Repair crews need a portable line milling machine for long narrow flats on equipment that can't be moved: pump pads, mill stands and turbine split lines. A crane sets it on the work, the crew levels it and holds it with M16 studs, and one set-up finishes one strip. Most faces look up; some look down or sideways. Work is outdoors or in open halls, at 0 to 40 °C, among chips and oil.

Crews already own a hydraulic power pack with valves and a stop button. It supplies 60 L/min at up to 100 bar through ½ inch couplers, and 20 L/min at up to 25 bar through ⅜ inch couplers. Tooling is ISO 297 No. 40 with an M16 drawbar thread.

We build workshop machinery. We weld, turn, mill up to about 1 m, grind up to 4 m, cut sheet and paint. Foundries, forges, extruders, moulders, heat treaters and catalogue suppliers are within reach.

| Target | Value |
|---|---|
| Milling travel | 3000 mm |
| Flat finished in one pass | at least 160 mm wide |
| Height range of the cutter | at least 225 mm, down to 25 mm below the standing surface |
| Spindle | 700 rpm, 50 N m lasting |
| Feed | 2000 N lasting; at least 600 mm/min; also by hand |
| Flatness of the milled strip | 0.1 mm over 3 m |
| Length, ready to work | at most 4.2 m |
| Mass without power pack | at most 600 kg |
| Works cost without power pack | at most €20,000 |
| Volume | 40 a year |

---

**What the cut asks of the machine**

I take 2000 N along the bed, acting at the cutter's far edge, as the main load. The spindle needs 50 N m × 73 rad/s = 3.7 kW. The moving parts weigh about 80 kg. Flatness depends on a straight bed and a short overhang, and crane work limits the mass.

| Choice | Taken | Rejected, and why |
|---|---|---|
| Bed | aluminium extrusion, 3500 mm | Welded steel box, 8 mm walls: about 195 kg, so mass doesn't rule it out. It needs thick bars welded in for the rails, stress relief and much more machining. Cost decides. |
| Supports | three feet, 1560 mm apart | Two feet, 3120 mm apart: 2 kN at mid-span bends the bed 0.10 mm, the whole flatness limit. |
| Feed | ball screw 25 × 5 | Rack with a 40 mm pinion: it turns at only 6 rpm, so the motor needs about 250:1. The screw needs 10:1. |
| Height | 150 mm quill plus 100 mm head slide | One 250 mm quill: overhang below its clamp grows from 224 to 324 mm, three times the bending. |
| Spindle drive | motor beside it, toothed belt | Motor on the spindle's end: it blocks the drawbar. |

**A bed that stays straight**

The three-cell section is 264 mm high, with a second moment of about 1.9 × 10⁸ mm⁴. With feet at 1560 mm, 2 kN bends it FL³/48EI = 0.012 mm. Its mass is 0.0253 m² × 3.5 m × 2700 kg/m³ = 239 kg.

It is too long for our mills, so the rail seats, shoulders, foot and bearing seats, and ends are ground from one datum. Holes are jig-drilled. Two size 30 profile rails lie against the shoulders, 200 mm apart.

Jack screws in the end feet level the bed over 10 mm; M16 studs then lock it. The middle foot has to be packed. The soles end 4 mm behind the cutter's sweep, so the cutter can pass in front of them, below their level. Two steel strips stand 4 mm proud of the bed's back, and it lies on them while the feet are taken off.

For upright faces the bed is then stood on timber and takes the same feet on its back, on ground seats between the strips. On the strips alone it would have no studs or jack screws, and the cut could shift it. A push of 2 kN across the bed, 452 mm above the soles, puts 2 kN × 452/294 = 3.1 kN on a foot's studs and jack screws. The soles' bending then lets the cutter give 0.013 mm. The jack screws along the beam's underside have their axes only 3 mm outside it, so a straight 10 mm key fouls the beam; a ball-ended one, tilted by 15°, turns them.

**Pushing 2000 N without buckling a 3.3 m screw**

The screw needs 2000 N × 5 mm / (2π × 0.9) = 1.8 N m. A 12.5 cm³ orbital motor gives 5 N m at 25 bar before losses. Multiplied by ten in the worm gear, that could destroy the screw.

With a 22 mm core and 3.28 m free length, the screw buckles at 4.4 kN if the nut acts as a hinge, or 8.8 kN if it holds the screw's angle. A ball-detent limiter set to 3.5 N m stops the push at 4 kN. An index plunger in the handwheel disconnects the drive for hand feed.

Two angular contact bearings locate the screw at the drive end. The other bearing floats: over 20 K, aluminium outgrows steel by 11.5 × 10⁻⁶ × 3.43 m × 20 = 0.8 mm, and it has 3 mm of room.

At the lowest cutter position, 2000 N acts 237 mm below the screw and up to 272 mm in front. With guide blocks 98 mm apart, these moments put 2.4 and 2.8 kN on each block. Turning the head by half a turn raises the 2.4 to 4.3 kN, at 421 mm. A block's rating is 38.7 kN.

**Setting height and direction**

The head rides on a 60° dovetail with a bronze gib. Its M12 screw has a 2.9° lead angle, so it holds the head when the gib is eased. The two middle gib screws lock the slide and have dovetail behind them throughout the travel.

The quill moves on a Tr16 × 4 screw and is pinched at both ends of its clamp. A pivot carries the clamp while it is re-bolted in 90° steps. Half a turn serves faces that look down, with three spacers of 100 mm under the feet and M16 studs that much longer; laying the bed on its back serves upright faces. The spacers travel loose in the box; they aren't in the model yet.

**Turning a 200 mm cutter**

An 80 cm³ motor at 60 L/min makes 750 rpm; 32 to 30 teeth give 800 rpm at the spindle. The other way round they would give 703, and leakage like the feed's 3% would leave 681. For 50 N m, the motor needs 2π × 53 N m / 80 cm³ = 42 bar before losses. The carbon-cord belt is rated at 8.5 kW. Two taper roller bearings, back to back, carry the spindle. Its No. 40 nose and M16 drawbar take the crews' tooling.

A sheet guard covers the cutter's front, sides and top, down to 8 mm above its tips. It hangs from the belt plate on a 12 mm bar and so follows the quill; fixed to the clamp, it would be out of place by up to 150 mm. Its open back ends 20 mm in front of the soles, so it passes the feet with the cutter.

**Making 40 a year**

| Pieces | Material | Process and what it asks |
|---|---|---|
| Beam | aluminium 6061-T6 | extruded; a channel between the rail seats keeps grinding small |
| Back strips | mild steel S235 | sawn bright flat, jig-drilled |
| Feet; end plates | mild steel S235 | flame-cut and milled; laser-cut and bored |
| Foot spacers | aluminium 6061-T6 | sawn from 110 mm plate, both faces milled to 100 mm, drilled for M16 studs |
| Cutter guard | mild steel S235 | laser-cut, bent, welded to a flat bar, painted |
| Carriage plate, head plate | steel C45 | flame-cut blanks, milled while screwed down |
| Quill clamp | steel C45 | milled from solid, slit last |
| Bearing blocks, flange, adapter, belt plate | steel C45 | milled and bored; the flange's spigot and bearing seat share a set-up |
| Gearbox and belt housings, lid | aluminium 6061-T6 | milled from solid or plate, no pattern |
| Wheel shaft, nose cap | steel C45 | turned |
| Quill | steel C45 | turned from tube, ground, chromed |
| Spindle | 16MnCr5 | turned, case-hardened, ground |
| Depth and slide screws, drawbar | 42CrMo4 | turned or threaded from bar |
| Gib, depth nut; slide nut | phosphor bronze; cast iron | gib cut from strip, nuts turned; all slide on steel |

Rails, ball screw, worm set, limiter, motors, belt, scale and cutter are bought. The ball screw is rolled: the feed has no positioning target, so a ground one would waste money.

**Hoses, assembly and service**

No hose stays on the machine. Each motor has two quick couplers, ½ inch for the spindle and ⅜ inch for the feed, and every threaded hydraulic joint has a bonded seal. The depth scale runs on a coin cell, so there is no cable.

Feet, strips and rails go on the beam first, then the feed screw with its blocks. The carriage is fitted before the screw's bearing blocks are lined up with the nut and dowelled. Gearbox, limiter and handwheel follow. The spindle and belt drive are built into the quill as a unit, which enters the clamp before the head is hung on its pivot. The guard slides on last, from the front, and three screws hold it.

The belt lifts out once it is slackened and the lid and the motor pulley's loose flange are off. Guide blocks, ball nut and gearbox have grease nipples.

**Check against the brief**

| Target | Verdict |
|---|---|
| Travel 3000 mm | Met; hard stops lie 105 mm beyond each end |
| Flat 160 mm wide | Met: insert tips sweep 182 mm |
| Height 225 mm, 25 mm below | Met: 250 mm, down to 39 mm below the soles, or 29 mm below the work with the bed jacked up fully |
| Spindle torque | Met: 2π × 53 N m / 80 cm³ = 42 bar before losses, 100 available |
| 700 rpm | To be tested under load: 750 × 32/30 = 800 rpm before leakage, about 775 with the feed's 3%; 700 remain if the motor leaks no more than 12.5% at 42 bar |
| Feed 2000 N | Met: limiter slips at 4 kN |
| Feed 600 mm/min | Met: 800 before leakage, about 775 expected |
| Hand feed | Met: 1.8 N m at 47 mm needs 38 N |
| Flatness | Not shown: the bed's bending takes 0.012 mm; grinding, rails, twist and warming have to be added up before release, then tested |
| Length | Met: 3756 mm with the handle out |
| Mass | To be weighed: the estimate is 539 kg, 3 kg of it the guard, and three spacers as large as the soles add 3 × 0.16 × 0.338 × 0.1 m³ × 2700 kg/m³ = 44 kg. Together that is 583 kg, which leaves 17 kg for what is still to be added |
| Crane | Two lifting points of 1.1 t share the machine's 539 kg, as the spacers travel loose; their maker must confirm the rating for 24 mm of thread in aluminium |
| Faces down and sideways | Down: met once the spacers are drawn and made; without them, above a surface level with the soles only 136 mm of height range remain, as the drawbar's head then points down. The aluminium spacers of 100 mm add the missing 225 − 136 = 89 mm and leave 11 mm below the spinning drawbar. Sideways: met; the feet on the bed's back hold and level it. With the head turned by half a turn, the cutter reaches 421 mm from the feed screw, and soles and lifting points end at 179 mm, which leaves 242 mm of range. Both ways hold only for work that ends short of the feed motor's couplers, 300 mm past the stroke: they reach 240 mm from the feed screw, and where the work runs on past them, 421 − 240 = 181 mm remain, which misses 225: the couplers must sit 44 mm lower |
| Cost | Not costed, so open until quotes and our hours are added up; extrusion, rolled screw, bought gears and pattern-free housings serve it |

These weak spots stay open. The long screw sags about 4 mm even with both ends held; the load this puts on the nut has to be worked out. The limiter has little reserve if the nut acts as a hinge: it must then be set to 2.5 N m, which stops the push at 2.8 kN. There are no limit switches: at a stop, the limiter ratchets until someone shuts off the feed, so a valve that the carriage trips must be added. Guide blocks and the screw's bearings have seals, but there are no bellows, so crews must clear chips, with the spindle stopped. That puts hands near the cutter: the guard leaves its back open, as the soles leave only 4 mm there, and its underside is bare wherever it runs off the work. Rail covers and a flexible skirt round the guard are needed before release. Outdoors, bare and blackened steel has to be kept oiled, and the scale must be a sealed one. Steel rails in front and steel strips behind pull on the aluminium as it warms; any remaining bend has to be worked out ahead of the flatness test.

design.py (build123d, millimetres) builds the pieces and their assembly, and ends with product, the parts list, where each made piece names the folder of its shop programs. Its other words: bodies: what moves as one, the first standing still; joins: how the copies of a body hold; joints: a tree, each at 0 in the pose drawn; holds_by: the pair that keeps a setting, or hand, or load; stops: copies that meet at the end of a range; couples: gears, screws, belts and cables; order: each copy with the way it comes from, and how far; show: about six seconds of the product at work; stands: false if it is held, hung or bolted down; mounted: what a wall, door or bench holds; yearly: how many are made in a year; spec: the ratings, loads, sizes and flows of such a product; drives: what moves each axis; tools: tool points with their payload; unit: two parts of one bought reducer or screw; tolerances: datums, sizes and fits that matter, by piece. Part 1 of 4:

FILE: design.py
"""Portable line milling machine with 3000 mm of travel, hydraulic spindle and feed, and a 40 taper quill head."""

import math

from build123d import *


# Screws and their holes
PITCH = {3: 0.5, 4: 0.7, 5: 0.8, 6: 1, 8: 1.25, 10: 1.5, 12: 1.75, 16: 2}
TAP_DRILL = {3: 2.5, 4: 3.3, 5: 4.2, 6: 5, 8: 6.8, 10: 8.5, 12: 10.2, 16: 14}
CLEAR = {3: 3.4, 4: 4.5, 5: 5.5, 6: 6.6, 8: 9, 10: 11, 12: 13.5}
COUNTERBORE = {4: 8, 5: 9.5, 6: 11, 8: 14, 12: 20}
CAP_HEAD = {3: (5.5, 2.5), 4: (7, 3), 5: (8.5, 4), 6: (10, 5), 8: (13, 6), 10: (16, 8), 12: (18, 10)}  # ISO 4762: head, key
FLAT_HEAD = 2.24  # ISO 10642: head over thread size
RUN_OUT = 3  # pitches drilled beyond a blind thread
POINT = 0.3  # a drill's point, in diameters
LEAD_IN = 0.5
DOWEL_ROOM, REAM_STOCK = 2, 0.2  # drilled beyond a blind dowel, and left by the drill
SEAL_ROOM = 0.5  # a lip seal's seat is so much deeper than the seal
SEAT_FIT, ROLLER_FIT = 0.01, 0.02  # interference under a ball bearing's turning ring (k5), and of a roller bearing's rings (m5, M6)
FINE = 1.5  # pitch of the large fine threads
RELIEF_W, RELIEF_DEEP = 3, 1.2  # undercut behind a fine thread

# Beam: x along it, y back from the rail seats, z up from the feed screw
AXIS_Z = 198  # feed screw above the soles
BEAM_L, BEAM_TOP, BEAM_BOTTOM, BEAM_BACK = 3500, 128, -136, 198
LAND_W, LAND_Z = 18, 120  # step along the front top edge
RECESS_Z, RECESS_Y = 56, 10  # channel between the rail seats
LIP, LEDGE_H, LEDGE_RELIEF = 4, 8, 1  # shoulders that the two rails are laid on, each with a relief in its corner
PAD_DEEP, PAD_L, PAD_X = 0.5, 164, 1694  # seats sunk into the underside and the back for the feet, and into both ends of the channel's floor for the screw's bearing blocks
PAD_Y, SKIN_Z = RECESS_Y + PAD_DEEP, BEAM_BOTTOM - PAD_DEEP
WALL, FRONT_WALL, BACK_WALL, WEB_Z, WEB_T, VOID_R, VOID_CUT = 26, 32, 22, 40, 16, 8, (48, 36)  # three cells
BEAM_THREAD = 23  # depth of the tapped holes
STRIP_W, STRIP_H, STRIP_Y = 40, 25, 162
STRIP_Z = (BEAM_TOP - STRIP_H / 2, BEAM_BOTTOM + STRIP_H / 2)
STRIP_X, STRIP_CLEAR = [330 * k for k in range(-5, 6)], 10  # screws from behind, in ISO 273 coarse holes
LIFT_AT = [(x, 54, BEAM_TOP) for x in (970, -970)]

# Profile rails and blocks, size 30
RAIL_Z, RAIL_W, RAIL_H, RAIL_WAIST, RAIL_CROWN, RAIL_PITCH, RAIL_SINK = 100, 28, 26, 20.5, 21, 80, 12
RAIL_X = [RAIL_PITCH * k for k in range(-21, 22)]
PLUG_T, RAIL_EDGE = 3.3, 1
BLOCK_H, BLOCK_GAP, BLOCK_W, BLOCK_L, WIPER_L, BLOCK_HOLES, BLOCK_THREAD, NIPPLE_H = 45, 6, 60, 70, 13.7, 40, 10, 35
WIPER_SCREWS, WIPER_HEAD, WIPER_SCREW_L, WIPER_THREAD = [(y, RAIL_H - 4) for y in (-22, 22)], (6, 2), 18, 8  # the end caps' M3 screws, with the diameter and depth of their seats
BLOCK_AT = [(x, z) for z in (RAIL_Z, -RAIL_Z) for x in (-49, 49)]

# Feet
FOOT_X = (0, 1560, -1560)
FOOT_L, FOOT_H, SOLE_T, FOOT_CORNER = 160, AXIS_Z + BEAM_BOTTOM, 25, 10
SOLE_Y, RISER_Y = (-88, 250), (-32, 160)
FOOT_SCREWS, FOOT_SINK = [(x, y) for x in (-50, 50) for y in (16, 146)], 22
BACK_FEET = -73  # for upright faces the feet go on the beam's back, between the strips: their y lies along its z, shifted so far
TOE_Y = (SOLE_Y[0] + 22, SOLE_Y[1] - 22)
JACK_AT, JACK_L = [(x, y) for x in (-52, 52) for y in TOE_Y], 35  # the jack screws bear on the work, and the hold-down studs lock them
HOLD_DOWN = 17.5  # for M16 studs in the work

# Feed screw 25 x 5 and its bearings; x as in the beam
SCREW_Y, SCREW_D, SCREW_LEAD = -20, 25, 5
JOURNAL, STUB_D, END_D = 20, 16, 12
NUT_D, NUT_L, NUT_FLANGE, NUT_FLANGE_T, NUT_FLATS, NUT_CIRCLE = 40, 51, 62, 10, 48, 51  # DIN 69051 nut
NUT_HOLES = [(NUT_CIRCLE / 2 * math.sin(math.radians(a)), NUT_CIRCLE / 2 * math.cos(math.radians(a))) for a in (0, 45, 135, 180, 225, 315)]
SCREW_BEARING, HUB_BEARING, WORM_BEARING = (20, 42, 12), (25, 37, 7), (12, 28, 8)  # 7004 and 6004, 6805, 6001: bore, outside, width
PILLOW_X, PILLOW_L, PILLOW_W, PILLOW_NOSE, PILLOW_CORNER, PILLOW_LIP, PILLOW_BORE = 1702, 38, 54, 31, 4, 11, 35
PILLOW_BASE, EAR_W, EAR_T, EAR_R = PAD_Y - SCREW_Y, 104, 17, 3
EAR_SCREW, EAR_DOWEL, EAR_PIN = 25, 8, (6, 28)  # from the block's inner face
PILLOW_SEAL, SEAL_SLEEVE, CAP_SEAL = (SCREW_D, 40, 7), (JOURNAL, SCREW_D, 12.5), (STUB_D, 30, 7)  # DIN 3760 seals, and the hardened ring that the larger one runs on
CAP_T, CAP_L, CAP_GAP, CAP_SINK, CAP_SCREWS = 8, 17.5, 0.5, 4.5, [(u, v) for u in (-20, 20) for v in (-20, 20)]
FIXED_X = PILLOW_X + PILLOW_LIP  # where the bearings begin at the drive end
LOCK_X = FIXED_X + 2 * SCREW_BEARING[2]
CAP_SPIGOT = PILLOW_X + PILLOW_L - LOCK_X + CAP_GAP
FLOAT_X = -FIXED_X - 3  # the near bearing floats
SHOULDER_X = (FLOAT_X + SEAL_SLEEVE[2], FIXED_X - SEAL_SLEEVE[2])  # ends of the ball track

# Feed drive: u back from the screw, v up, and along the screw from each piece's near face
END_T, TONGUE_U, TONGUE_V, END_R, END_PILOT = 15, -9, 78, 6, 40
END_SCREWS = [(16, 75), (16, -75), (90, 115), (90, -123), (180, 84), (180, -92)]  # y, z in the beam's ends
BOX_HALF, BOX_CORNER, BOX_BACK, BOX_L, FLANGE_T = 45, 20, 60, 75, 14
BOX_SCREWS, BOX_SINK, BOX_THREAD = [(u, v) for u in (-27, 27) for v in (-27, 27)], 7, 15
CHAMBER_D, FLANGE_SPIGOT, FLANGE_PILOT, HUB_CLEAR, HUB_SEAT = 52, 6, 3, 31, 61
BOX_X = BEAM_L / 2 + END_T + FLANGE_T
WORM_AT = 37  # along the housing
MODULE, STARTS, TEETH, WORM_PITCH_D, PRESSURE, BACKLASH = 2, 2, 20, 20, 20, 0.15  # worm gear set, DIN 3975 form A
WHEEL_R, WORM_LEAD = MODULE * TEETH / 2, STARTS * math.pi * MODULE
WHEEL_D, WHEEL_FACE, WHEEL_BORE, WHEEL_HUB, WHEEL_HUB_L, WHEEL_FIT = 46, 14, 27, 34, 8, 0.04
WORM_U = WHEEL_R + WORM_PITCH_D / 2
WORM_D, WORM_ROOT, WORM_TIP, WORM_HALF = WORM_PITCH_D + 2 * MODULE, WORM_PITCH_D - 2.5 * MODULE, 1.32, 18
WORM_LOW, WORM_HIGH, WORM_TOP, WORM_NECK, WORM_ROOM, WORM_SOCKET = -30, 34, 60, 14.6, 30, 25  # shoulders at its two bearings
WORM_RUN_OUT = (21, 4)  # groove that the socket's keyway ends in
WORM_CLIP = (29.4, 1.2, 2.9, 4.8, 5.4)  # DIN 472: groove, thickness, width, lugs, gap
HUB_SEAT_D, SHOULDER_D, END_PLAY = HUB_BEARING[0] + SEAT_FIT, 28.5, 0.2  # in and against the inner ring of a 6805
WORM_STEPS = [(WORM_BEARING[0] + SEAT_FIT, WORM_LOW), (WORM_NECK, -WORM_HALF), (WORM_D, WORM_HALF), (WORM_NECK, WORM_HIGH - 6), (SHOULDER_D, WORM_HIGH), (HUB_SEAT_D, WORM_TOP)]
LIMITER_X, LIMITER_D, LIMITER_L, LIMITER_HUB, LIMITER_BORE, LIMITER_PILOT = BOX_X + BOX_L + 2, 56, 32, 20, 24, 28  # torque limiter
COLLAR_X, COLLAR_L, HUB_FLAT = LIMITER_X + LIMITER_L, 8, 0.5
HUB_END = LIMITER_X + LIMITER_HUB - BOX_X - WORM_AT
HUB_START, HUB_BORE = FLANGE_SPIGOT - WORM_AT - HUB_BEARING[2] - 1, STUB_D + 1
HUB_STEPS = [(HUB_SEAT_D, FLANGE_SPIGOT - WORM_AT), (SHOULDER_D, -WHEEL_FACE), (WHEEL_BORE + 4, -WHEEL_FACE / 2), (WHEEL_BORE + WHEEL_FIT, HUB_SEAT - WORM_AT - END_PLAY),
             (HUB_SEAT_D, HUB_SEAT + HUB_BEARING[2] - WORM_AT + 1), (LIMITER_BORE - 0.02, HUB_END)]
FLAT_AT, FLAT_L = HUB_END - LIMITER_HUB / 2, 12
CLUTCH_R, CLUTCH_HOLE, CLUTCH_COUNT = 20, 7, 4  # the plunger's pin has room for an offset between wheel and screw
HAND_X, HAND_D, HAND_L, HAND_RIM, HAND_BOSS, HANDLE_R = COLLAR_X + COLLAR_L + 0.8, 120, 20, 12, 60, 47
HAND_KEY, FEED_KEY, PULLEY_KEY = (4, 4, 16, 2.5), (5, 5, 16, 3), (8, 7, 32, 4)  # DIN 6885: width, height, length, depth in the shaft
ADAPTER_L, ADAPTER_W, ADAPTER_T, ADAPTER_D, ADAPTER_H, ADAPTER_GRIP = 74, 59, 10, 58, 23, 12
ADAPTER_SPIGOT = BOX_HALF - WORM_HIGH - HUB_BEARING[2] - END_PLAY
ADAPTER_SCREWS = [(x, y) for x in (-30, 30) for y in (-22, 22)]
FEED_D, FEED_L, FEED_PILOT, FEED_PILOT_L, FEED_CIRCLE, FEED_SHAFT, FEED_SHAFT_L, FEED_PORT_Y = 60, 100, 31.5, 5, 45, 16, 29, 17  # OMM face mount
G38, G12 = (16.66, 1.337), (20.96, 1.814)  # ISO 228 ports: diameter, pitch
G38_SEAL, G12_SEAL = (17.28, 23.8, 2.03, 19.63, 0.3), (21.54, 28.58, 2.49, 24.07, 0.37)  # bonded seals: bore, outside, thickness, bore of the steel, lip
G38_FACE, G12_FACE, FACE_T = 24.5, 30, 2  # collars of the fittings, which cover the seals

# Carriage plate: y forward of the blocks is negative
CARRIAGE_X = 152
CARRIAGE_W, CARRIAGE_H, CARRIAGE_T, CARRIAGE_LIP, CARRIAGE_SINK = 194, 284, 35, 5, 9
HARD_STOP = PILLOW_X - CARRIAGE_W / 2  # the plate meets a bearing block, 105 past either end of the 3000 stroke
DOVE_HALF, DOVE_H, DOVE_ANGLE, DOVE_LAND, DOVE_PLAY = 89, 20, 60, 1, 0.04
DOVE_RUN = 1 / math.tan(math.radians(DOVE_ANGLE))
BRACKET_L, BRACKET_H, BRACKET_HALF, BRACKET_SEAT = 60, 96, BLOCK_H + SCREW_Y, 3
BRACKET_SCREWS = [(x, z) for x in (-20, 20) for z in (-37, 37)]
SEAT_W, SEAT_H, SEAT_R = BRACKET_L + 0.1, BRACKET_H + 16, 7
BLOCK_SCREWS = [(x + i * BLOCK_HOLES / 2, z + k * BLOCK_HOLES / 2) for x, z in BLOCK_AT for i in (-1, 1) for k in (-1, 1)]
SLIDE, SLIDE_D, SLIDE_Y, SLIDE_BORE = 100, 12, 12.5, 13  # the head's jack screw lies so far behind the dovetail's face
STOP_Z, STOP_D, STOP_SLOT, STOP_DEEP = -62, 22, 22.5, 23  # its nut is a peg in the head plate, and ends the slide at both ends of a slot
SLIDE_HEAD, SLIDE_HEAD_H, SLIDE_SUNK, SLIDE_KEY, SLIDE_SOCKET = 20, 10, 3, 8, 6
SLIDE_WASHER, SLIDE_CLIP = (13, 19, 1.5), (21, 1, 2.3, 4.2, 5)  # DIN 988 under its head and DIN 472 over it
SLIDE_SEAT = CARRIAGE_H / 2 - SLIDE_SUNK - SLIDE_HEAD_H

# Head plate: y back from its front face
HEAD_W, HEAD_H, HEAD_Z, HEAD_WEB, HEAD_T, HEAD_EDGE = 220, 272, -5, 20, 39, 2
HEAD_RELIEF = 6  # chamfer on its right edge: room for the drawn-back cutter when the head is turned by 90 degrees
GIB_T, GIB_GAP, GIB_SEAT = 8, 0.2, -88.2
GIB_Y, GIB_Z = HEAD_WEB + DOVE_H / 2, [HEAD_Z + 66 * k for k in (-1.5, -0.5, 0.5, 1.5)]
SIDE_Z = (106, -2, -16, -122)  # spare tapped holes, for a chip guard or a hose clip
SCOOP_W, SCOOP_TOP, SCOOP_DEEP, SCOOP_R = 92, -44, 10, 11  # room for the raised cutter

# Quill clamp: x and y from the quill's axis, z from its middle
QUILL_D, QUILL_UP, QUILL_DOWN, REACH = 90, 78, 72, 92  # REACH: head plate to quill axis
CLAMP_Z, CLAMP_H, CLAMP_HALF, CLAMP_FRONT, CLAMP_NOSE, CLAMP_KNEE, CLAMP_EDGE = 61, 148, 62, -57, 29, -9, 1.5
WING_HALF, WING_T, WING_R, WING_FILLET = 88, 14, 10, 4
CLAMP_SCREWS = [(x, z) for x in (-76, 76) for z in (-57, 57)]
DOWEL_AT, DOWEL_D, DOWEL_L, DOWEL_PULLER = (-78, -40), 8, 20, 5
SLIT_Z, SLIT_T, SPLIT_Y, SPLIT_T, SAW_D = 48.5, 1.5, 12, 2, 125
PINCH_X, PINCH_Z, PINCH_SEAT, PINCH_THREAD = -53, 62, -8, 38
SAW_Y, SAW_Z = SPLIT_Y + SPLIT_T / 2 - SAW_D / 2, SLIT_Z - 0.4 + SAW_D / 2  # where the slitting saw's arbor stops
PILOT_D, PILOT_L, KEY_HEAD, KEY_SHANK, KEY_W, KEY_L, KEY_DEEP = 28, 19.5, 36, 26, 12, 24, 6  # guide key
KEY_DROP = 19  # below the clamp's middle, so that the flange stays on the head plate as it turns
KEY_Z = CLAMP_Z - KEY_DROP
KEEP_Y, KEEP_ROOT, KEEP_W = (REACH - 26, REACH + HEAD_WEB / 2), 20, 8.4  # its two grooves
KEEP_L, KEEP_THREAD, KEEP_TIP = (40, 70), 20, KEEP_ROOT / 2 + 0.5  # the M8 screws that stand in them, from clamp and head plate
CLAMP_OUTLINE = [(-WING_HALF, REACH), (-WING_HALF, REACH - WING_T), (-CLAMP_HALF, REACH - WING_T), (-CLAMP_HALF, CLAMP_KNEE), (-CLAMP_NOSE, CLAMP_FRONT)]
CLAMP_OUTLINE += [(-x, y) for x, y in reversed(CLAMP_OUTLINE)]
QUILL_Y = -BLOCK_H - CARRIAGE_T - HEAD_WEB - REACH

# Quill and spindle: z up from the feed screw's level
QUILL_BOTTOM, QUILL_TOP, QUILL_BORE, QUILL_PLAY, QUILL_CIRCLE = -85, 217, 60, 0.07, 79
LOWER_BEARING, UPPER_BEARING = (50, 80, 20, 15.5, 7, 24), (40, 68, 19, 14.5, 6.6, 22)  # 32010, 32008: bore, outside, width, cup, roller, count
LOWER_SEAT, UPPER_SEAT = -54, 172
NOSE_THREAD, NOSE_THREAD_L, NOSE_CAP_D, NOSE_CAP_T, SPANNER_D, SPANNER_DEEP = 82, 9, 88, 8, 4, 5
NOSE_SEAL, TOP_SEAL = (58, 72, 8), (35, 52, 7)
QUILL_BORES = [(NOSE_THREAD, QUILL_BOTTOM + NOSE_THREAD_L + 4), (LOWER_BEARING[1] - ROLLER_FIT, LOWER_SEAT), (LOWER_BEARING[1] - 8, LOWER_SEAT + 3), (QUILL_BORE, UPPER_SEAT),
               (UPPER_BEARING[1] - ROLLER_FIT, QUILL_TOP)]
SLOT_Z = (KEY_Z - (KEY_L - KEY_W) / 2 - QUILL_UP, KEY_Z + (KEY_L - KEY_W) / 2 + QUILL_DOWN)
QUILL_DOWEL, QUILL_PIN = (0, QUILL_CIRCLE / 2), (5, 16)  # in line with the slot: it clocks the belt plate, and so the depth screw and the scale
NOSE_Z, NOSE_D, NOSE_T, GAUGE, TAPER, TAPER_END, TAPER_DEEP, SPINDLE_BORE = -110, 88.88, 16, 44.45, 7 / 24, 25.3, 100, 17  # ISO 297 nose No. 40
NOSE_CIRCLE, DRIVE_W, DRIVE_H, DRIVE_SCREW, DRIVE_R, DRIVE_SINK, DRIVE_CORNER, DRIVE_EDGE = 66.7, 15.9, 16, 33, (23, 57), 7, 0.5, 0.7
TAPER_L = (GAUGE - TAPER_END) / TAPER
NECK_D, NECK_L, SPINDLE_D, PULLEY_BORE, SPINDLE_TOP = 52, 8, 46, 30, 284
NUT_Z, PULLEY_Z, PULLEY_W = UPPER_SEAT + UPPER_BEARING[2], 236, 38
SPINDLE_NUT, KMK6, KMK4 = (40, 58, 22), (30, 45, 9), (JOURNAL, 32, 9)  # lock nuts: thread, outside, height
SPINDLE_STEPS = [(NOSE_D, NOSE_Z + NOSE_T), (NOSE_SEAL[0], LOWER_SEAT - LOWER_BEARING[2]), (LOWER_BEARING[0] + ROLLER_FIT, LOWER_SEAT + 2), (SPINDLE_D, UPPER_SEAT - 6),
                 (UPPER_BEARING[0] + SEAT_FIT, NUT_Z - 2), (UPPER_BEARING[0], NUT_Z + SPINDLE_NUT[2]), (TOP_SEAL[0], PULLEY_Z), (PULLEY_BORE, SPINDLE_TOP)]
SPINDLE_GROOVES = [(NECK_D, NOSE_Z + NOSE_T, NECK_L), (UPPER_BEARING[0] - 2 * RELIEF_DEEP, NUT_Z - 2, RELIEF_W), (PULLEY_BORE - 2 * RELIEF_DEEP, PULLEY_Z + PULLEY_W - 2, RELIEF_W)]
SPINDLE_INSIDE = [(GAUGE / 2, NOSE_Z), (TAPER_END / 2, NOSE_Z + TAPER_L), (TAPER_END / 2, NOSE_Z + TAPER_DEEP), (SPINDLE_BORE / 2, NOSE_Z + TAPER_DEEP + 2.5), (SPINDLE_BORE / 2, SPINDLE_TOP)]
SPINDLE_KEY_Z = PULLEY_Z + 1.5 + PULLEY_KEY[2] / 2
ARBOR_L, ARBOR_THREAD, SPIGOT_D, SPIGOT_L = 93.4, 32, 40, 25  # DIN 2080 shank
DRAWBAR_D, DRAWBAR_TIP, DRAWBAR_THREAD, DRAWBAR_IN = 16, -42, 40, 20
KNOB_D, KNOB_H, KNOB_FLATS, KNOB_HEX, KNOB_COLLAR = 26, 34, 22, 18, 46  # the collar closes the hole in the lid to 3 all round
CROSS_PIN, CROSS_L, CROSS_AT = 6, 40, 10
CUTTER_D, CUTTER_H, CUTTER_HUB, CUTTER_BODY, CUTTER_SEAT, CUTTER_TEETH, TOOTH_PHASE, INSERT, INSERT_T = 200, 55, 118, 194, 30, 10, 4, 12.7, 4.76

# Belt drive: x and y from the quill's axis
PLATE_Z, PLATE_T, CASE_R, CASE_END, CASE_CORNER, CASE_WALL, CASE_H, LID_T, LID_HOLE = 213, 15, 62, 210, 20, 13, 67, 6, 52
LUG_X, LUG_Y, LUG_TOP, LUG_R = -67, (10, 87), -20, 12
CASE_MID = CASE_R - CASE_WALL / 2
CASE_SCREWS = [(x, s * y) for x, y in ((-CASE_MID * math.sqrt(0.5), CASE_MID * math.sqrt(0.5)), (75, CASE_MID), (197, 49)) for s in (-1, 1)]
CASE_SINK = 6
BELT_PITCH, BELT_W, BELT_TEETH, SPINDLE_TEETH, MOTOR_TEETH, CENTRES = 8, 36, 68, 30, 32, 148
BELT_BACK, BELT_LAND, BELT_TOOTH = 1.554, 0.686, [(0.958, 3.166), (1.765, 2.614), (2.37, 1.558), (2.9, 0)]  # round teeth, 8M
GUARD_D, GUARD_T, GUARD_PILOT, GUARD_PILOT_L = 87, 4, 24.9, 5  # the motor pulley's flanges; the upper one is loose
BELT_R = [n * BELT_PITCH / (2 * math.pi) for n in (SPINDLE_TEETH, MOTOR_TEETH)]
BELT_LEAN = math.asin((BELT_R[0] - BELT_R[1]) / CENTRES)
BELT_RUN = CENTRES * math.cos(BELT_LEAN)
SPINDLE_TURN = 90 + math.degrees(BELT_PITCH / 2 / BELT_R[0] - BELT_LEAN)  # the pulleys' grooves meet the belt's teeth
MOTOR_TURN = 90 - math.degrees(BELT_LEAN + (BELT_PITCH / 2 - BELT_RUN % BELT_PITCH) / BELT_R[1])
MOTOR_PILOT, MOTOR_BOLTS, MOTOR_FLANGE, MOTOR_D, MOTOR_L, MOTOR_COVER = 82.55, 106.4, 16, 82, 119, 21  # SAE A two-bolt flange
MOTOR_SHAFT, MOTOR_SHOULDER, MOTOR_SHAFT_L, MOTOR_SHIFT = 25, 11, 54, 3
TENSION_X, TENSION_T, TENSION_W, TENSION_H, TENSION_PITCH, TENSION_L = 74, 16, 48, 20, 32, 30  # block and jack screw that push the motor out
PORT_X, PORTS, ADAPTER_NECK, ADAPTER_REACH = 45, [(-18, -33), (18, -48)], 22, 41
EXTENSION_REACH = 71  # the plug stands further out, so that its hose's socket clears the other coupler

# Cutter guard: x and y from the quill's axis, z as in the quill
HOOD_HALF, HOOD_CORNER, HOOD_BACK, HOOD_T, HOOD_TOP, HOOD_SLOT = 110, 60, 84, 3, -96, 100  # its open back ends in front of head plate and soles
HOOD_LOW = NOSE_Z - CUTTER_H + 8  # its edge stays so far above the cutter's tips
HANGER_X, HANGER_W, HANGER_T, HANGER_RIB = (10, 30, 50), 60, 12, 60  # screws and size of the bar that hangs it on the belt plate's front edge

# Depth screw Tr16 x 4 and digital scale
DEPTH_AT, DEPTH_D, DEPTH_LEAD, DEPTH_ROOT, DEPTH_TIP, DEPTH_ANGLE = (-40, 72), 16, 4, 11.5, 1.35, 30
DEPTH_LOW, DEPTH_HIGH, DEPTH_TOP, DEPTH_SHANK, DEPTH_SQUARE, DEPTH_SQUARE_L = 38, 204, 278, 10, 8, 24
THRUST, THRUST_SEAT = (10, 24, 9), 25  # 51100
DEPTH_STEPS = [(DEPTH_D, PLATE_Z), (DEPTH_SHANK, DEPTH_TOP)]
DEPTH_GROOVES = [(DEPTH_ROOT - 0.5, DEPTH_HIGH, 6)]
DEPTH_THREAD = PLATE_Z + PLATE_T + THRUST[2] - 3  # where the M10 thread ends
BUSH_D, BUSH_L, BUSH_FLANGE, BUSH_FLANGE_T, BUSH_SUNK, BUSH_CIRCLE, DEPTH_CLEAR = 22, 30, 36, 4, 3, 29, 18  # the bronze nut
BUSH_CORE, BUSH_ROOT, BUSH_TIP = 12, 16.5, 1.45  # ISO 2904, with 0.14 of backlash
SCALE_Y, SCALE_W, SCALE_T, SCALE_L, SCALE_TOP = 30, 16, 3.5, 300, 272
READER_Z, READER_W, READER_H, READER_T, READER_HOLES = 80, 30, 55, 14, [(10.5, -20), (-10.5, 20)]
TAB_Y, TAB_H, TAB_SCREW, SHEET_T = -3, 15, (5, 50), 3
STRAP_L, STRAP_H, STRAP_T, STRAP_SCREWS = 38, 14, 6, (-13.5, 13.5)

UP, DOWN, RIGHT, LEFT, BACK, FRONT = (0, 0, 1), (0, 0, -1), (1, 0, 0), (-1, 0, 0), (0, 1, 0), (0, -1, 0)
LOW = (Align.CENTER, Align.CENTER, Align.MIN)
HIGH = (Align.CENTER, Align.CENTER, Align.MAX)


# Helpers

def ring_of(circle, count, start=0, centre=(0, 0)):
    """Points spaced evenly on a circle of that diameter."""
    turns = [math.radians(start + 360 * k / count) for k in range(count)]
    return [(centre[0] + circle / 2 * math.cos(t), centre[1] + circle / 2 * math.sin(t)) for t in turns]


def at_z(points, z):
    return [(x, y, z) for x, y in points]


def at_y(points, y):
    return [(x, y, z) for x, z in points]


def at_x(points, x):
    return [(x, y, z) for y, z in points]


def facing(point, way):
    """The place of a piece whose z axis points that way."""
    return Location(Plane(origin=point, z_dir=way))


def stepped(start, steps, inside=False, edge=LEAD_IN):
    """Half the outline of a shaft or bore from (diameter, end) steps, with a chamfer on each standing corner."""
    side, points = (-1 if inside else 1), []
    for k, (d, end) in enumerate(steps):
        r = d / 2
        before = min(edge, side * (d - steps[k - 1][0]) / 4) if k else edge
        after = min(edge, side * (d - steps[k + 1][0]) / 4) if k + 1 < len(steps) else edge
        points += [(r - side * before, start), (r, start + before)] if before > 0 else [(r, start)]
        points += [(r, end - after), (r - side * after, end)] if after > 0 else [(r, end)]
        start = end
    return points


def revolved(outside, inside=()):
    """A solid of revolution about z from its outer and inner half outlines, both listed upward."""
    core = list(inside) or [(0, outside[0][1]), (0, outside[-1][1])]
    with BuildPart() as solid:
        with BuildSketch(Plane.XZ):
            Polygon(*outside, *reversed(core), align=None)
        revolve(axis=Axis.Z)
    return solid.part


def sleeve(bore, outside, length, edge=0.3):
    return revolved(stepped(0, [(outside, length)], edge=edge), stepped(0, [(bore, length)], inside=True, edge=edge))


def holes(points, way, *steps, lead=0, pointed=False):
    """Sinks a hole of (diameter, depth) steps from each point into the piece being built."""
    outline, top = ([(steps[0][0] / 2 + lead, 0)] if lead else []), lead
    for d, depth in steps:
        outline += [(d / 2, top), (d / 2, depth)]
        top = depth
    tool = revolved(outline, [(0, 0), (0, top + pointed * POINT * steps[-1][0])])
    with Locations(*[facing(p, way) for p in points]):
        add(tool, mode=Mode.SUBTRACT)


def blind_taps(points, way, size, depth):
    holes(points, way, (size, depth), (TAP_DRILL[size], depth + RUN_OUT * PITCH[size]), pointed=True)


def blind_dowel_holes(points, way, d, depth):
    """Reamed holes for dowels that go in so deep."""
    holes(points, way, (d, depth + DOWEL_ROOM), pointed=True)


def bolt_holes(points, way, size, length, sunk=0):
    holes(points, way, *([(COUNTERBORE[size], sunk)] if sunk else []), (CLEAR[size], length))


def countersunk_holes(points, way, size, length, d=None):
    d = d or CLEAR[size]
    holes(points, way, (d, length), lead=(FLAT_HEAD * size - d) / 2)


def grooves(table):
    """Cuts (root diameter, start, width) grooves round z."""
    for d, start, width in table:
        add(revolved([(d, start), (d, start + width)], [(d / 2, start), (d / 2, start + width)]), mode=Mode.SUBTRACT)


def clip_groove(point, way, clip):
    """Cuts the groove of a bore circlip, from that point of the bore's axis on."""
    holes([point], way, (clip[0], clip[1] + 0.1))


def key_seat(d, z, key):
    """Cuts a closed keyway into the +x side of a shaft."""
    width, _, length, deep = key
    with BuildSketch(Plane.YZ.offset(d / 2 - deep)) as slot:
        with Locations((0, z)):
            SlotOverall(length, width, rotation=90)
    extrude(slot.sketch, amount=2 * deep, mode=Mode.SUBTRACT)


def key_top(d, key):
    """How far a hub's keyway reaches from the axis."""
    return d / 2 - key[3] + key[1] + 0.3


def keyway(d, start, end, key):
    with Locations((0, 0, start)):
        Box(key_top(d, key), key[0], end - start, align=(Align.MIN, Align.CENTER, Align.MIN), mode=Mode.SUBTRACT)


def on_shaft(d, z, key):
    """The place of a key in its seat."""
    return Location(Plane(origin=(d / 2 - key[3], 0, z), x_dir=UP, z_dir=RIGHT))


def thread_turn(root, crest, tip, angle, lead):
    """One turn of a right-hand groove that starts on +x at z = 0; crest is the diameter that it is cut into."""
    mouth = crest / 2 + math.copysign(0.2, crest - root)
    flare = abs(mouth - root / 2) * math.tan(math.radians(angle / 2))
    with BuildPart() as turn:
        with BuildLine():
            Helix(lead, lead, root / 2)
        with BuildSketch(Plane.XZ):
            Polygon((root / 2, -tip / 2), (mouth, -tip / 2 - flare), (mouth, tip / 2 + flare), (root / 2, tip / 2), align=None)
        sweep(is_frenet=True)
    return turn.part


def cut_corners(x0, x1, y0, y1, corner):
    """A rectangle with its four corners cut at 45 degrees."""
    return [(x0 + corner, y0), (x1 - corner, y0), (x1, y0 + corner), (x1, y1 - corner), (x1 - corner, y1), (x0 + corner, y1), (x0, y1 - corner), (x0, y0 + corner)]


def corners_at(sketch, points):
    return [v for v in sketch.vertices() if any(math.dist((v.X, v.Y), p) < 0.01 for p in points)]


# Bed

EAR_SCREWS, EAR_DOWELS = [[(side * (PILLOW_X + x), z) for side in (1, -1) for z in (WEB_Z, -WEB_Z)] for x in (EAR_SCREW, EAR_DOWEL)]
LEDGE_Z = (RAIL_Z - RAIL_W / 2, -RAIL_Z - RAIL_W / 2)
BEAM_TAPS = [  # points, direction, thread
    (at_y([(x, z) for z in (RAIL_Z, -RAIL_Z) for x in RAIL_X], 0), BACK, 8),
    (at_y([(x, z) for z in STRIP_Z for x in STRIP_X], STRIP_Y), FRONT, 8),
    (at_z([(foot + x, y) for foot in FOOT_X for x, y in FOOT_SCREWS], BEAM_BOTTOM), UP, 12),
    (at_y([(foot + x, y + BACK_FEET) for foot in FOOT_X for x, y in FOOT_SCREWS], BEAM_BACK - PAD_DEEP), FRONT, 12),
    (at_y(EAR_SCREWS, PAD_Y), BACK, 10),
    (at_x(END_SCREWS, BEAM_L / 2), LEFT, 10),
    (at_x(END_SCREWS, -BEAM_L / 2), RIGHT, 10),
]


def beam_section():
    upper, lower = BEAM_TOP - STRIP_H, BEAM_BOTTOM + STRIP_H
    rear, (cut_y, cut_z) = BEAM_BACK - BACK_WALL, VOID_CUT
    with BuildSketch() as cells:
        for web, skin, side in ((WEB_Z + WEB_T / 2, BEAM_TOP - WALL, 1), (-WEB_Z - WEB_T / 2, BEAM_BOTTOM + WALL, -1)):
            Polygon(*[(FRONT_WALL, web), (rear, web), (rear, skin - side * cut_z), (rear - cut_y, skin), (FRONT_WALL, skin)][::side], align=None)
        with Locations(((FRONT_WALL + rear) / 2, 0)):
            Rectangle(rear - FRONT_WALL, 2 * WEB_Z - WEB_T)
        fillet(cells.vertices(), VOID_R)
    with BuildSketch() as section:
        Polygon((-LIP, SKIN_Z), (STRIP_Y, SKIN_Z), (STRIP_Y, lower), (BEAM_BACK, lower), (BEAM_BACK, upper), (STRIP_Y, upper), (STRIP_Y, BEAM_TOP), (LAND_W, BEAM_TOP),
                (LAND_W, LAND_Z), (0, LAND_Z), (0, RECESS_Z), (RECESS_Y, RECESS_Z), (RECESS_Y, -RECESS_Z), (0, -RECESS_Z), (0, LEDGE_Z[1]), (-LIP, LEDGE_Z[1]), align=None)
        with Locations((0, LEDGE_Z[0])):
            Rectangle(LIP, LEDGE_H, align=(Align.MAX, Align.MAX))
        with Locations(*[(0, z) for z in LEDGE_Z]):
            Rectangle(2 * LEDGE_RELIEF, 2 * LEDGE_RELIEF, mode=Mode.SUBTRACT)
        add(cells.sketch, mode=Mode.SUBTRACT)
    return section.sketch


def make_beam():
    # The bar is ordered straightened to 0.4 over its length. Rail seats, both shoulders, the seats of feet and bearing blocks, and both ends are finished from one datum.
    # Too long for mill and anodising bath: these faces are ground, the holes jig-drilled and the skin left bare
    with BuildPart() as beam:
        extrude(Plane.YZ * beam_section(), amount=BEAM_L / 2, both=True)
        with Locations(*[(side * (PAD_X + BEAM_L / 2) / 2, PAD_Y, 0) for side in (1, -1)]):
            Box(BEAM_L / 2 - PAD_X, PAD_Y, 2 * RECESS_Z, align=(Align.CENTER, Align.MAX, Align.CENTER), mode=Mode.SUBTRACT)
        with Locations(*[(x, 0, BEAM_BOTTOM) for x in FOOT_X]):
            Box(PAD_L, 2 * BEAM_BACK, PAD_DEEP, align=HIGH, mode=Mode.SUBTRACT)
        with Locations(*[(x, BEAM_BACK, 0) for x in FOOT_X]):
            Box(PAD_L, PAD_DEEP, 2 * BEAM_BACK, align=(Align.CENTER, Align.MAX, Align.CENTER), mode=Mode.SUBTRACT)
        blind_dowel_holes(at_y(EAR_DOWELS, PAD_Y), BACK, EAR_PIN[0], EAR_PIN[1] / 2)
        for points, way, size in BEAM_TAPS:
            blind_taps(points, way, size, BEAM_THREAD)
        holes(LIFT_AT, DOWN, (16, WALL))
    return beam.part


def make_back_strip():
    # The bed lies on the two strips while its feet are taken off
    with BuildPart() as strip:
        Box(BEAM_L, STRIP_W, STRIP_H, align=(Align.CENTER, Align.MIN, Align.CENTER))
        countersunk_holes([(x, STRIP_W, 0) for x in STRIP_X], FRONT, 8, STRIP_W, STRIP_CLEAR)
    return strip.part


SOLE = cut_corners(-FOOT_L / 2, FOOT_L / 2, *SOLE_Y, FOOT_CORNER)
RISER = cut_corners(-FOOT_L / 2, FOOT_L / 2, *RISER_Y, FOOT_CORNER)


def make_foot():
    with BuildPart() as foot:
        for outline, height in ((SOLE, SOLE_T), (RISER, FOOT_H)):
            with BuildSketch():
                Polygon(*outline, align=None)
            extrude(amount=height)
        bolt_holes(at_z(FOOT_SCREWS, 0), UP, 12, FOOT_H, FOOT_SINK)
        holes(at_z(JACK_AT, 0), UP, (12, SOLE_T))
        holes([(0, y, 0) for y in TOE_Y], UP, (HOLD_DOWN, SOLE_T))
    return foot.part


OCTAGON = cut_corners(-BOX_HALF, BOX_HALF, -BOX_HALF, BOX_HALF, BOX_CORNER)
END_HOLES = [(y - SCREW_Y, z) for y, z in END_SCREWS]


def end_plate_outline():
    rear = STRIP_Y + STRIP_W - SCREW_Y
    tongue = [(-SCREW_Y, TONGUE_V), (TONGUE_U, TONGUE_V), (TONGUE_U, BOX_HALF), (BOX_CORNER - BOX_HALF, BOX_HALF), (-BOX_HALF, BOX_HALF - BOX_CORNER)]
    tongue += [(u, -v) for u, v in reversed(tongue)]
    frame = [(-SCREW_Y, BEAM_BOTTOM), (rear, BEAM_BOTTOM), (rear, BEAM_TOP), (-SCREW_Y, BEAM_TOP)]
    with BuildSketch() as outline:
        Polygon(*frame, *tongue, align=None)
        fillet(corners_at(outline, frame + tongue[:3] + tongue[-3:]), END_R)
    return outline.sketch


def make_end_plate():
    with BuildPart() as plate:
        extrude(end_plate_outline(), amount=END_T)
        holes([(0, 0, END_T)], DOWN, (END_PILOT, END_T))
        bolt_holes(at_z(END_HOLES, 0), UP, 10, END_T)
        bolt_holes(at_z(BOX_SCREWS, 0), UP, 6, END_T, BOX_SINK)
    return plate.part


def pillow_outline():
    half, ear = PILLOW_W / 2, PILLOW_BASE - EAR_T
    side = [(PILLOW_BASE, EAR_W / 2), (ear, EAR_W / 2), (ear, half), (PILLOW_CORNER - PILLOW_NOSE, half), (-PILLOW_NOSE, half - PILLOW_CORNER)]
    with BuildSketch() as outline:
        Polygon(*side, *[(u, -v) for u, v in reversed(side)], align=None)
        fillet(corners_at(outline, [(ear, half), (ear, -half)]), EAR_R)
    return outline.sketch


EAR_HOLES, EAR_PINS = [[(PILLOW_BASE - EAR_T, v, z) for v in (WEB_Z, -WEB_Z)] for z in (EAR_SCREW, EAR_DOWEL)]


def make_bearing_block():
    # Its nose is the carriage's stop. It is dowelled once the screw has been lined up with the nut at its end of the stroke
    with BuildPart() as block:
        extrude(pillow_outline(), amount=PILLOW_L)
        holes([(0, 0, PILLOW_L)], DOWN, (SCREW_BEARING[1], PILLOW_L - PILLOW_LIP), (PILLOW_BORE, PILLOW_L), lead=LEAD_IN)
        holes([(0, 0, 0)], UP, (PILLOW_SEAL[1], PILLOW_SEAL[2] + SEAL_ROOM), lead=LEAD_IN)
        blind_taps(at_z(CAP_SCREWS, PILLOW_L), DOWN, 4, 10)
        bolt_holes(EAR_HOLES, RIGHT, 10, EAR_T)
        holes(EAR_PINS, RIGHT, (EAR_PIN[0], EAR_T))
    return block.part


CAP_OUTLINE = cut_corners(-PILLOW_W / 2, PILLOW_W / 2, -PILLOW_W / 2, PILLOW_W / 2, PILLOW_CORNER)
CAP_PILOT, CAP_NOSE = SCREW_BEARING[1] - 0.05, END_PILOT - 0.05
CAP_BORES = [(PILLOW_BORE, CAP_T - 1), (JOURNAL + 4, CAP_L - CAP_SEAL[2] - SEAL_ROOM), (CAP_SEAL[1], CAP_L)]


def make_bearing_cap():
    # Its spigot clamps the outer rings, and the flange stands just off the block; its nose centres end plate and gearbox on the screw
    with BuildPart() as cap:
        with BuildSketch():
            Polygon(*CAP_OUTLINE, align=None)
        extrude(amount=CAP_T)
        add(revolved(stepped(-CAP_SPIGOT, [(CAP_PILOT, CAP_T / 2), (CAP_NOSE, CAP_L)])))
        holes([(0, 0, -CAP_SPIGOT)], UP, *[(d, CAP_SPIGOT + end) for d, end in CAP_BORES])
        holes([(0, 0, CAP_L)], DOWN, (CAP_SEAL[1], CAP_SEAL[2]), lead=LEAD_IN)
        bolt_holes(at_z(CAP_SCREWS, CAP_T), DOWN, 4, CAP_T, CAP_SINK)
    return cap.part


# Feed drive

FLANGE_NOSE, FLANGE_TAIL = CHAMBER_D - 0.08, END_PILOT - 0.1


def make_gearbox_flange():
    with BuildPart() as flange:
        with BuildSketch():
            Polygon(*OCTAGON, align=None)
        extrude(amount=FLANGE_T)
        add(revolved(stepped(-FLANGE_PILOT, [(FLANGE_TAIL, FLANGE_T / 2), (FLANGE_NOSE, FLANGE_T + FLANGE_SPIGOT)])))
        holes([(0, 0, FLANGE_T + FLANGE_SPIGOT)], DOWN, (HUB_BEARING[1], HUB_BEARING[2]), (HUB_CLEAR, FLANGE_T + FLANGE_SPIGOT + FLANGE_PILOT), lead=LEAD_IN)
        bolt_holes(at_z(BOX_SCREWS, 0), UP, 6, FLANGE_T)
    return flange.part


BOX_OUTLINE = [(BOX_BACK, -BOX_HALF), (BOX_BACK, BOX_HALF), *OCTAGON[5:], OCTAGON[0]]
WHEEL_BORES = [(CHAMBER_D, HUB_SEAT), (HUB_BEARING[1], HUB_SEAT + HUB_BEARING[2]), (HUB_CLEAR, BOX_L)]
WORM_BORES = [(HUB_BEARING[1], BOX_HALF - WORM_HIGH + 0.5), (WORM_ROOM, BOX_HALF - WORM_LOW), (WORM_BEARING[1], 2 * BOX_HALF)]
ADAPTER_TAPS = [(WORM_U + y, BOX_HALF, WORM_AT + x) for x, y in ADAPTER_SCREWS]
WORM_START = WORM_LOW - WORM_BEARING[2]
BOX_NIPPLE = (BOX_BACK, 0, WORM_AT)


def make_gearbox_housing():
    # Packed with grease, between sealed bearings. The worm's lower bearing goes in from below
    with BuildPart() as housing:
        with BuildSketch():
            Polygon(*BOX_OUTLINE, align=None)
        extrude(amount=BOX_L)
        holes([(0, 0, 0)], UP, *WHEEL_BORES, lead=LEAD_IN)
        holes([(WORM_U, BOX_HALF, WORM_AT)], FRONT, *WORM_BORES, lead=LEAD_IN)
        holes([(WORM_U, -BOX_HALF, WORM_AT)], BACK, (WORM_BEARING[1], WORM_BEARING[2]), lead=LEAD_IN)
        clip_groove((WORM_U, WORM_START, WORM_AT), FRONT, WORM_CLIP)
        holes([BOX_NIPPLE], LEFT, (6, BOX_BACK - WORM_U))
        blind_taps(at_z(BOX_SCREWS, 0), UP, 6, BOX_THREAD)
        blind_taps(ADAPTER_TAPS, FRONT, 6, 12)
    return housing.part


def make_wheel_shaft():
    # Hollow, for the feed screw to pass through; the worm wheel is pressed on against its collar
    with BuildPart() as shaft:
        add(revolved(stepped(HUB_START, HUB_STEPS), stepped(HUB_START, [(HUB_BORE, HUB_END)], inside=True)))
        with Locations((LIMITER_BORE / 2 - HUB_FLAT, 0, FLAT_AT)):
            Box(LIMITER_BORE, LIMITER_BORE, FLAT_L, align=(Align.MIN, Align.CENTER, Align.CENTER), mode=Mode.SUBTRACT)
    return shaft.part


COLLAR_BORE = LIMITER_PILOT + 0.05
CLUTCH_AT, COLLAR_SCREWS = ring_of(2 * CLUTCH_R, CLUTCH_COUNT, 45), ring_of(2 * CLUTCH_R, 4)


def make_clutch_collar():
    # Screwed to the torque limiter's flange
    with BuildPart() as collar:
        add(sleeve(COLLAR_BORE, LIMITER_D, COLLAR_L, LEAD_IN))
        holes(at_z(CLUTCH_AT, COLLAR_L), DOWN, (CLUTCH_HOLE, COLLAR_L))
        countersunk_holes(at_z(COLLAR_SCREWS, COLLAR_L), DOWN, 4, COLLAR_L)
    return collar.part


HAND_STEPS = [(HAND_D, HAND_RIM), (HAND_BOSS, HAND_L)]
HAND_EDGE = 2
PLUNGER_AT, HANDLE_AT = CLUTCH_AT[0], (-HANDLE_R, 0)


def make_handwheel():
    with BuildPart() as wheel:
        add(revolved(stepped(0, HAND_STEPS, edge=HAND_EDGE), stepped(0, [(END_D, HAND_L)], inside=True)))
        keyway(END_D, 0, HAND_L, HAND_KEY)
        holes([(*PLUNGER_AT, HAND_L)], DOWN, (12, HAND_L))  # M12 x 1.5 for the index plunger
        holes([(*HANDLE_AT, HAND_RIM)], DOWN, (8, HAND_RIM))  # for the handle
    return wheel.part


ADAPTER_OUTLINE = cut_corners(-ADAPTER_L / 2, ADAPTER_L / 2, -ADAPTER_W / 2, ADAPTER_W / 2, 3)
ADAPTER_PILOT = HUB_BEARING[1] - 0.05
FEED_SCREWS = ring_of(FEED_CIRCLE, 3)


def make_motor_adapter():
    with BuildPart() as adapter:
        with BuildSketch():
            Polygon(*ADAPTER_OUTLINE, align=None)
        extrude(amount=ADAPTER_T)
        Cylinder(ADAPTER_D / 2, ADAPTER_H, align=LOW)
        Cylinder(ADAPTER_PILOT / 2, ADAPTER_SPIGOT, align=HIGH)
        holes([(0, 0, ADAPTER_H)], DOWN, (FEED_PILOT, FEED_PILOT_L + 0.5), (WORM_ROOM, ADAPTER_H + ADAPTER_SPIGOT), lead=LEAD_IN)
        bolt_holes(at_z(ADAPTER_SCREWS, 0), UP, 6, ADAPTER_T)
        bolt_holes(at_z(FEED_SCREWS, -ADAPTER_SPIGOT), UP, 6, ADAPTER_H + ADAPTER_SPIGOT, ADAPTER_H + ADAPTER_SPIGOT - ADAPTER_GRIP)
    return adapter.part


# Carriage and head slide

LIP_Z = RAIL_Z + BLOCK_W / 2
STOP_ENDS = (STOP_Z + (STOP_SLOT - STOP_D) / 2, STOP_Z + SLIDE - (STOP_SLOT - STOP_D) / 2)
SLIDE_MOUTH = (0, SLIDE_Y - CARRIAGE_T, CARRIAGE_H / 2)
SLIDE_BORES = [(SLIDE_HEAD, CARRIAGE_H / 2 - SLIDE_SEAT + SLIDE_WASHER[2]), (SLIDE_BORE, CARRIAGE_H / 2 - STOP_ENDS[1])]
SLIDE_CLIP_Z = CARRIAGE_H / 2 - SLIDE_SUNK + 0.1


def make_carriage_plate():
    neck = DOVE_H - CARRIAGE_T
    side = [(CARRIAGE_W / 2, 0), (CARRIAGE_W / 2, neck), (DOVE_HALF - DOVE_H * DOVE_RUN, neck), (DOVE_HALF - DOVE_LAND, DOVE_LAND / DOVE_RUN - CARRIAGE_T), (DOVE_HALF - DOVE_LAND, -CARRIAGE_T)]
    with BuildPart() as plate:
        with BuildSketch():
            Polygon(*reversed(side), *[(-x, y) for x, y in side], align=None)
        extrude(amount=CARRIAGE_H / 2, both=True)
        with Locations((0, 0, LIP_Z)):  # lip that the upper blocks are laid against
            Box(CARRIAGE_W, CARRIAGE_LIP, CARRIAGE_H / 2 - LIP_Z, align=(Align.CENTER, Align.MIN, Align.MIN))
        with BuildSketch(Plane.XZ):  # seat of the nut bracket
            RectangleRounded(SEAT_W, SEAT_H, SEAT_R)
        extrude(amount=BRACKET_SEAT, mode=Mode.SUBTRACT)
        with BuildSketch(Plane.XZ.offset(CARRIAGE_T)):  # slot for the slide's nut
            with Locations((0, sum(STOP_ENDS) / 2)):
                SlotCenterToCenter(STOP_ENDS[1] - STOP_ENDS[0], STOP_SLOT, rotation=90)
        extrude(amount=-STOP_DEEP, mode=Mode.SUBTRACT)
        holes([SLIDE_MOUTH], DOWN, *SLIDE_BORES, lead=0.3)
        clip_groove((*SLIDE_MOUTH[:2], SLIDE_CLIP_Z), UP, SLIDE_CLIP)
        bolt_holes(at_y(BLOCK_SCREWS + BRACKET_SCREWS, -CARRIAGE_T), BACK, 8, CARRIAGE_T, CARRIAGE_SINK)
    return plate.part


SLIDE_TIP = STOP_Z - 9
SLIDE_STEPS = [(SLIDE_D, SLIDE_SEAT), (SLIDE_HEAD - 0.1, SLIDE_SEAT + SLIDE_HEAD_H)]
SLIDE_THREAD = STOP_Z + SLIDE + STOP_D  # where its thread ends


def make_slide_screw():
    # The head hangs on it; it is turned with a hexagon key from above
    top = SLIDE_STEPS[1][1]
    with BuildPart() as screw:
        add(revolved(stepped(SLIDE_TIP, SLIDE_STEPS)))
        holes([(0, 0, top)], DOWN, (SLIDE_KEY, SLIDE_SOCKET + 1), pointed=True)
        hexagon(SLIDE_KEY, top - SLIDE_SOCKET, top, Mode.SUBTRACT)
    return screw.part


PEG_STEPS, PEG_START, PEG_PULLER = [(STOP_D - 0.04, STOP_DEEP - SLIDE_Y - 0.5)], SCOOP_DEEP - HEAD_WEB - SLIDE_Y + 0.5, 7


def make_slide_nut():
    # It lines itself up with the screw, which keeps it in; an M6 screw in its face holds it for fitting
    with BuildPart() as nut:
        add(revolved(stepped(PEG_START, PEG_STEPS)))
        holes([(STOP_D / 2, 0, 0)], LEFT, (SLIDE_D, STOP_D))
        blind_taps([(0, 0, PEG_START)], UP, 6, PEG_PULLER)
    return nut.part


BRACKET_FACE = -BRACKET_HALF - BRACKET_SEAT


def make_nut_bracket():
    # Behind the carriage plate
    with BuildPart() as bracket:
        with Locations((0, BRACKET_FACE, 0)):
            Box(BRACKET_L, BRACKET_HALF - BRACKET_FACE, BRACKET_H, align=(Align.CENTER, Align.MIN, Align.CENTER))
        holes([(BRACKET_L / 2, 0, 0)], LEFT, (NUT_D, BRACKET_L), lead=LEAD_IN)
        blind_taps(at_x(NUT_HOLES, BRACKET_L / 2), LEFT, 6, 12)
        blind_taps(at_y(BRACKET_SCREWS, BRACKET_FACE), BACK, 8, 15)
    return bracket.part


WAY_X = (-DOVE_HALF - GIB_T - GIB_GAP, DOVE_HALF + DOVE_PLAY)  # the dovetail's corners at its floor
WAY_LIP = (HEAD_T - HEAD_WEB) * DOVE_RUN - DOVE_LAND  # how far its lips overhang
HEAD_TOP, HEAD_BOTTOM = HEAD_Z + HEAD_H / 2, HEAD_Z - HEAD_H / 2


def indexed(points):
    """Where points of the clamp's flange fall on the head plate: upright, with the motor on top, and upside down."""
    about = [(x, z + KEY_DROP) for x, z in points]
    return sorted({(u, KEY_Z + w) for x, z in about for u, w in ((x, z), (-z, x), (-x, -z))})


def keeper_hole(reach, length):
    """Diameters and depths of the hole for a screw that stands in a groove of the guide key, from a face so far from the key's axis."""
    return [(COUNTERBORE[8], reach - KEEP_TIP - length), (CLEAR[8], reach - PILOT_D / 2 - KEEP_THREAD), (8, reach)]


HEAD_TAPS, HEAD_DOWELS = indexed(CLAMP_SCREWS), indexed([DOWEL_AT])
HEAD_KEEPER, HEAD_KEEPER_HOLE = (0, KEEP_Y[1] - REACH, HEAD_TOP), keeper_hole(HEAD_TOP - KEY_Z, KEEP_L[1])

def make_head_plate():
    knee = HEAD_WEB + WAY_LIP / DOVE_RUN
    with BuildPart() as plate:
        with BuildSketch(Plane.XY.offset(HEAD_BOTTOM)) as section:
            Rectangle(HEAD_W, HEAD_T, align=(Align.CENTER, Align.MIN))
            for side, size in ((0, HEAD_EDGE), (-1, HEAD_RELIEF)):
                chamfer(section.vertices().group_by(Axis.Y)[0].sort_by(Axis.X)[side], size)
            Polygon((WAY_X[0], HEAD_WEB), (WAY_X[1], HEAD_WEB), (WAY_X[1] - WAY_LIP, knee), (WAY_X[1] - WAY_LIP, HEAD_T), (WAY_X[0] + WAY_LIP, HEAD_T), (WAY_X[0] + WAY_LIP, knee),
                    align=None, mode=Mode.SUBTRACT)
        extrude(amount=HEAD_H)
        with BuildSketch(Plane.XZ):
            with Locations((0, HEAD_BOTTOM)):
                RectangleRounded(SCOOP_W, 2 * (SCOOP_TOP - HEAD_BOTTOM), SCOOP_R)
        extrude(amount=-SCOOP_DEEP, mode=Mode.SUBTRACT)
        holes(at_y(HEAD_TAPS, 0), BACK, (10, HEAD_WEB))
        blind_dowel_holes(at_y(HEAD_DOWELS, 0), BACK, DOWEL_D, DOWEL_L / 2)
        holes([(0, 0, KEY_Z)], BACK, (PILOT_D, HEAD_WEB), lead=LEAD_IN)
        holes([HEAD_KEEPER], DOWN, *HEAD_KEEPER_HOLE)
        holes([(0, SCOOP_DEEP, STOP_Z)], BACK, (STOP_D, HEAD_WEB - SCOOP_DEEP), lead=LEAD_IN)
        holes([(-HEAD_W / 2, GIB_Y, z) for z in GIB_Z], RIGHT, (10, HEAD_W / 2 - DOVE_HALF + DOVE_H))
        blind_taps([(-HEAD_W / 2, HEAD_WEB / 2, z) for z in SIDE_Z], RIGHT, 6, 10)
    return plate.part


def gib_outline():
    low, high, land = HEAD_WEB + GIB_GAP, HEAD_T, DOVE_LAND / DOVE_RUN
    inner = [-DOVE_HALF + (y - HEAD_WEB) * DOVE_RUN for y in (low, high)]
    return [(inner[0] - GIB_T + DOVE_LAND, low), (inner[0], low), (inner[1] - DOVE_LAND, high - land), (inner[1] - DOVE_LAND, high), (inner[1] - GIB_T, high), (inner[0] - GIB_T + DOVE_LAND, low + land)]


GIB_DIMPLE = 10.2


def make_gib():
    # The screws sit in its dimples, which keep it in place. The outer two only take up the play, and are set for good with the slide down;
    # the middle two lock the slide, and have the dovetail behind them at every height
    with BuildPart() as gib:
        with BuildSketch(Plane.XY.offset(HEAD_BOTTOM)):
            Polygon(*gib_outline(), align=None)
        extrude(amount=HEAD_H)
        holes([(GIB_SEAT, GIB_Y, z) for z in GIB_Z], LEFT, (GIB_DIMPLE, DOVE_H))
    return gib.part


# Quill clamp

def clamp_outline():
    with BuildSketch() as outline:
        Polygon(*CLAMP_OUTLINE, align=None)
        fillet(corners_at(outline, [CLAMP_OUTLINE[2], CLAMP_OUTLINE[-3]]), WING_FILLET)
    return outline.sketch


BUSH_SEAT = [(BUSH_FLANGE + 0.4, BUSH_SUNK), (BUSH_D, BUSH_SUNK + BUSH_L + 1), (DEPTH_CLEAR, CLAMP_H)]
BUSH_SCREWS = ring_of(BUSH_CIRCLE, 3, 0)
BUSH_TAPS = [(DEPTH_AT[0] + x, DEPTH_AT[1] + y, CLAMP_H / 2 - BUSH_SUNK) for x, y in BUSH_SCREWS]
PINCH_AT = [(PINCH_X, PINCH_SEAT, z) for z in (PINCH_Z, -PINCH_Z)]
TAB_TAP = (-CLAMP_HALF, TAB_SCREW[0], TAB_SCREW[1] - CLAMP_Z)
CLAMP_KEEPER, CLAMP_KEEPER_HOLE = (CLAMP_HALF, KEEP_Y[0], -KEY_DROP), keeper_hole(CLAMP_HALF, KEEP_L[0])


def make_quill_clamp():
    with BuildPart() as clamp:
        extrude(clamp_outline(), amount=CLAMP_H / 2, both=True)
        rims = clamp.edges().filter_by(Plane.XY)
        chamfer([e for e in rims if e.center().Y < REACH - WING_T + 0.1], CLAMP_EDGE)
        with BuildSketch(Plane.XZ):
            RectangleRounded(2 * WING_HALF, CLAMP_H, WING_R)
        extrude(amount=REACH, both=True, mode=Mode.INTERSECT)
        add(revolved(stepped(-CLAMP_H / 2, [(QUILL_D, CLAMP_H / 2)], inside=True, edge=1)), mode=Mode.SUBTRACT)
        for side in (1, -1):  # a cross slit frees a band at each end, and a split lets its screw pinch it
            with BuildSketch(Plane.XY.offset(side * SLIT_Z)):
                with Locations((PINCH_X, SAW_Y), (-PINCH_X, SAW_Y)):
                    Circle(SAW_D / 2)
                with Locations((0, SAW_Y)):
                    Rectangle(-2 * PINCH_X, SAW_D / 2)
            extrude(amount=SLIT_T / 2, both=True, mode=Mode.SUBTRACT)
            with Locations((PINCH_X, SPLIT_Y, side * SAW_Z)):
                Cylinder(SAW_D / 2, SPLIT_T, rotation=(90, 0, 0), mode=Mode.SUBTRACT)
        holes(PINCH_AT, FRONT, (COUNTERBORE[8], -CLAMP_FRONT))
        blind_taps(PINCH_AT, BACK, 8, PINCH_THREAD)
        bolt_holes(PINCH_AT, BACK, 8, SPLIT_Y - PINCH_SEAT)
        bolt_holes(at_y(CLAMP_SCREWS, REACH), FRONT, 10, WING_T)
        holes(at_y([DOWEL_AT], REACH), FRONT, (DOWEL_D, WING_T))
        holes([(0, REACH, -KEY_DROP)], FRONT, (PILOT_D, KEY_HEAD), (KEY_SHANK, REACH), lead=LEAD_IN)
        holes([CLAMP_KEEPER], LEFT, *CLAMP_KEEPER_HOLE)
        holes([(*DEPTH_AT, CLAMP_H / 2)], DOWN, *BUSH_SEAT)
        blind_taps(BUSH_TAPS, DOWN, 3, 7)
        blind_taps([TAB_TAP], RIGHT, 4, 10.5)
    return clamp.part


KEY_FACE = QUILL_D / 2 + 0.5
KEY_TIP = QUILL_D / 2 - KEY_DEEP + 0.5
KEY_STEPS = [(KEY_SHANK - 0.2, REACH - KEY_HEAD), (PILOT_D - 0.04, REACH + PILOT_L)]
KEY_GROOVES = [(KEEP_ROOT, y - KEEP_W / 2, KEEP_W) for y in KEEP_Y]
KEY_TONGUE, KEY_PULLER = KEY_W - 0.05, 12
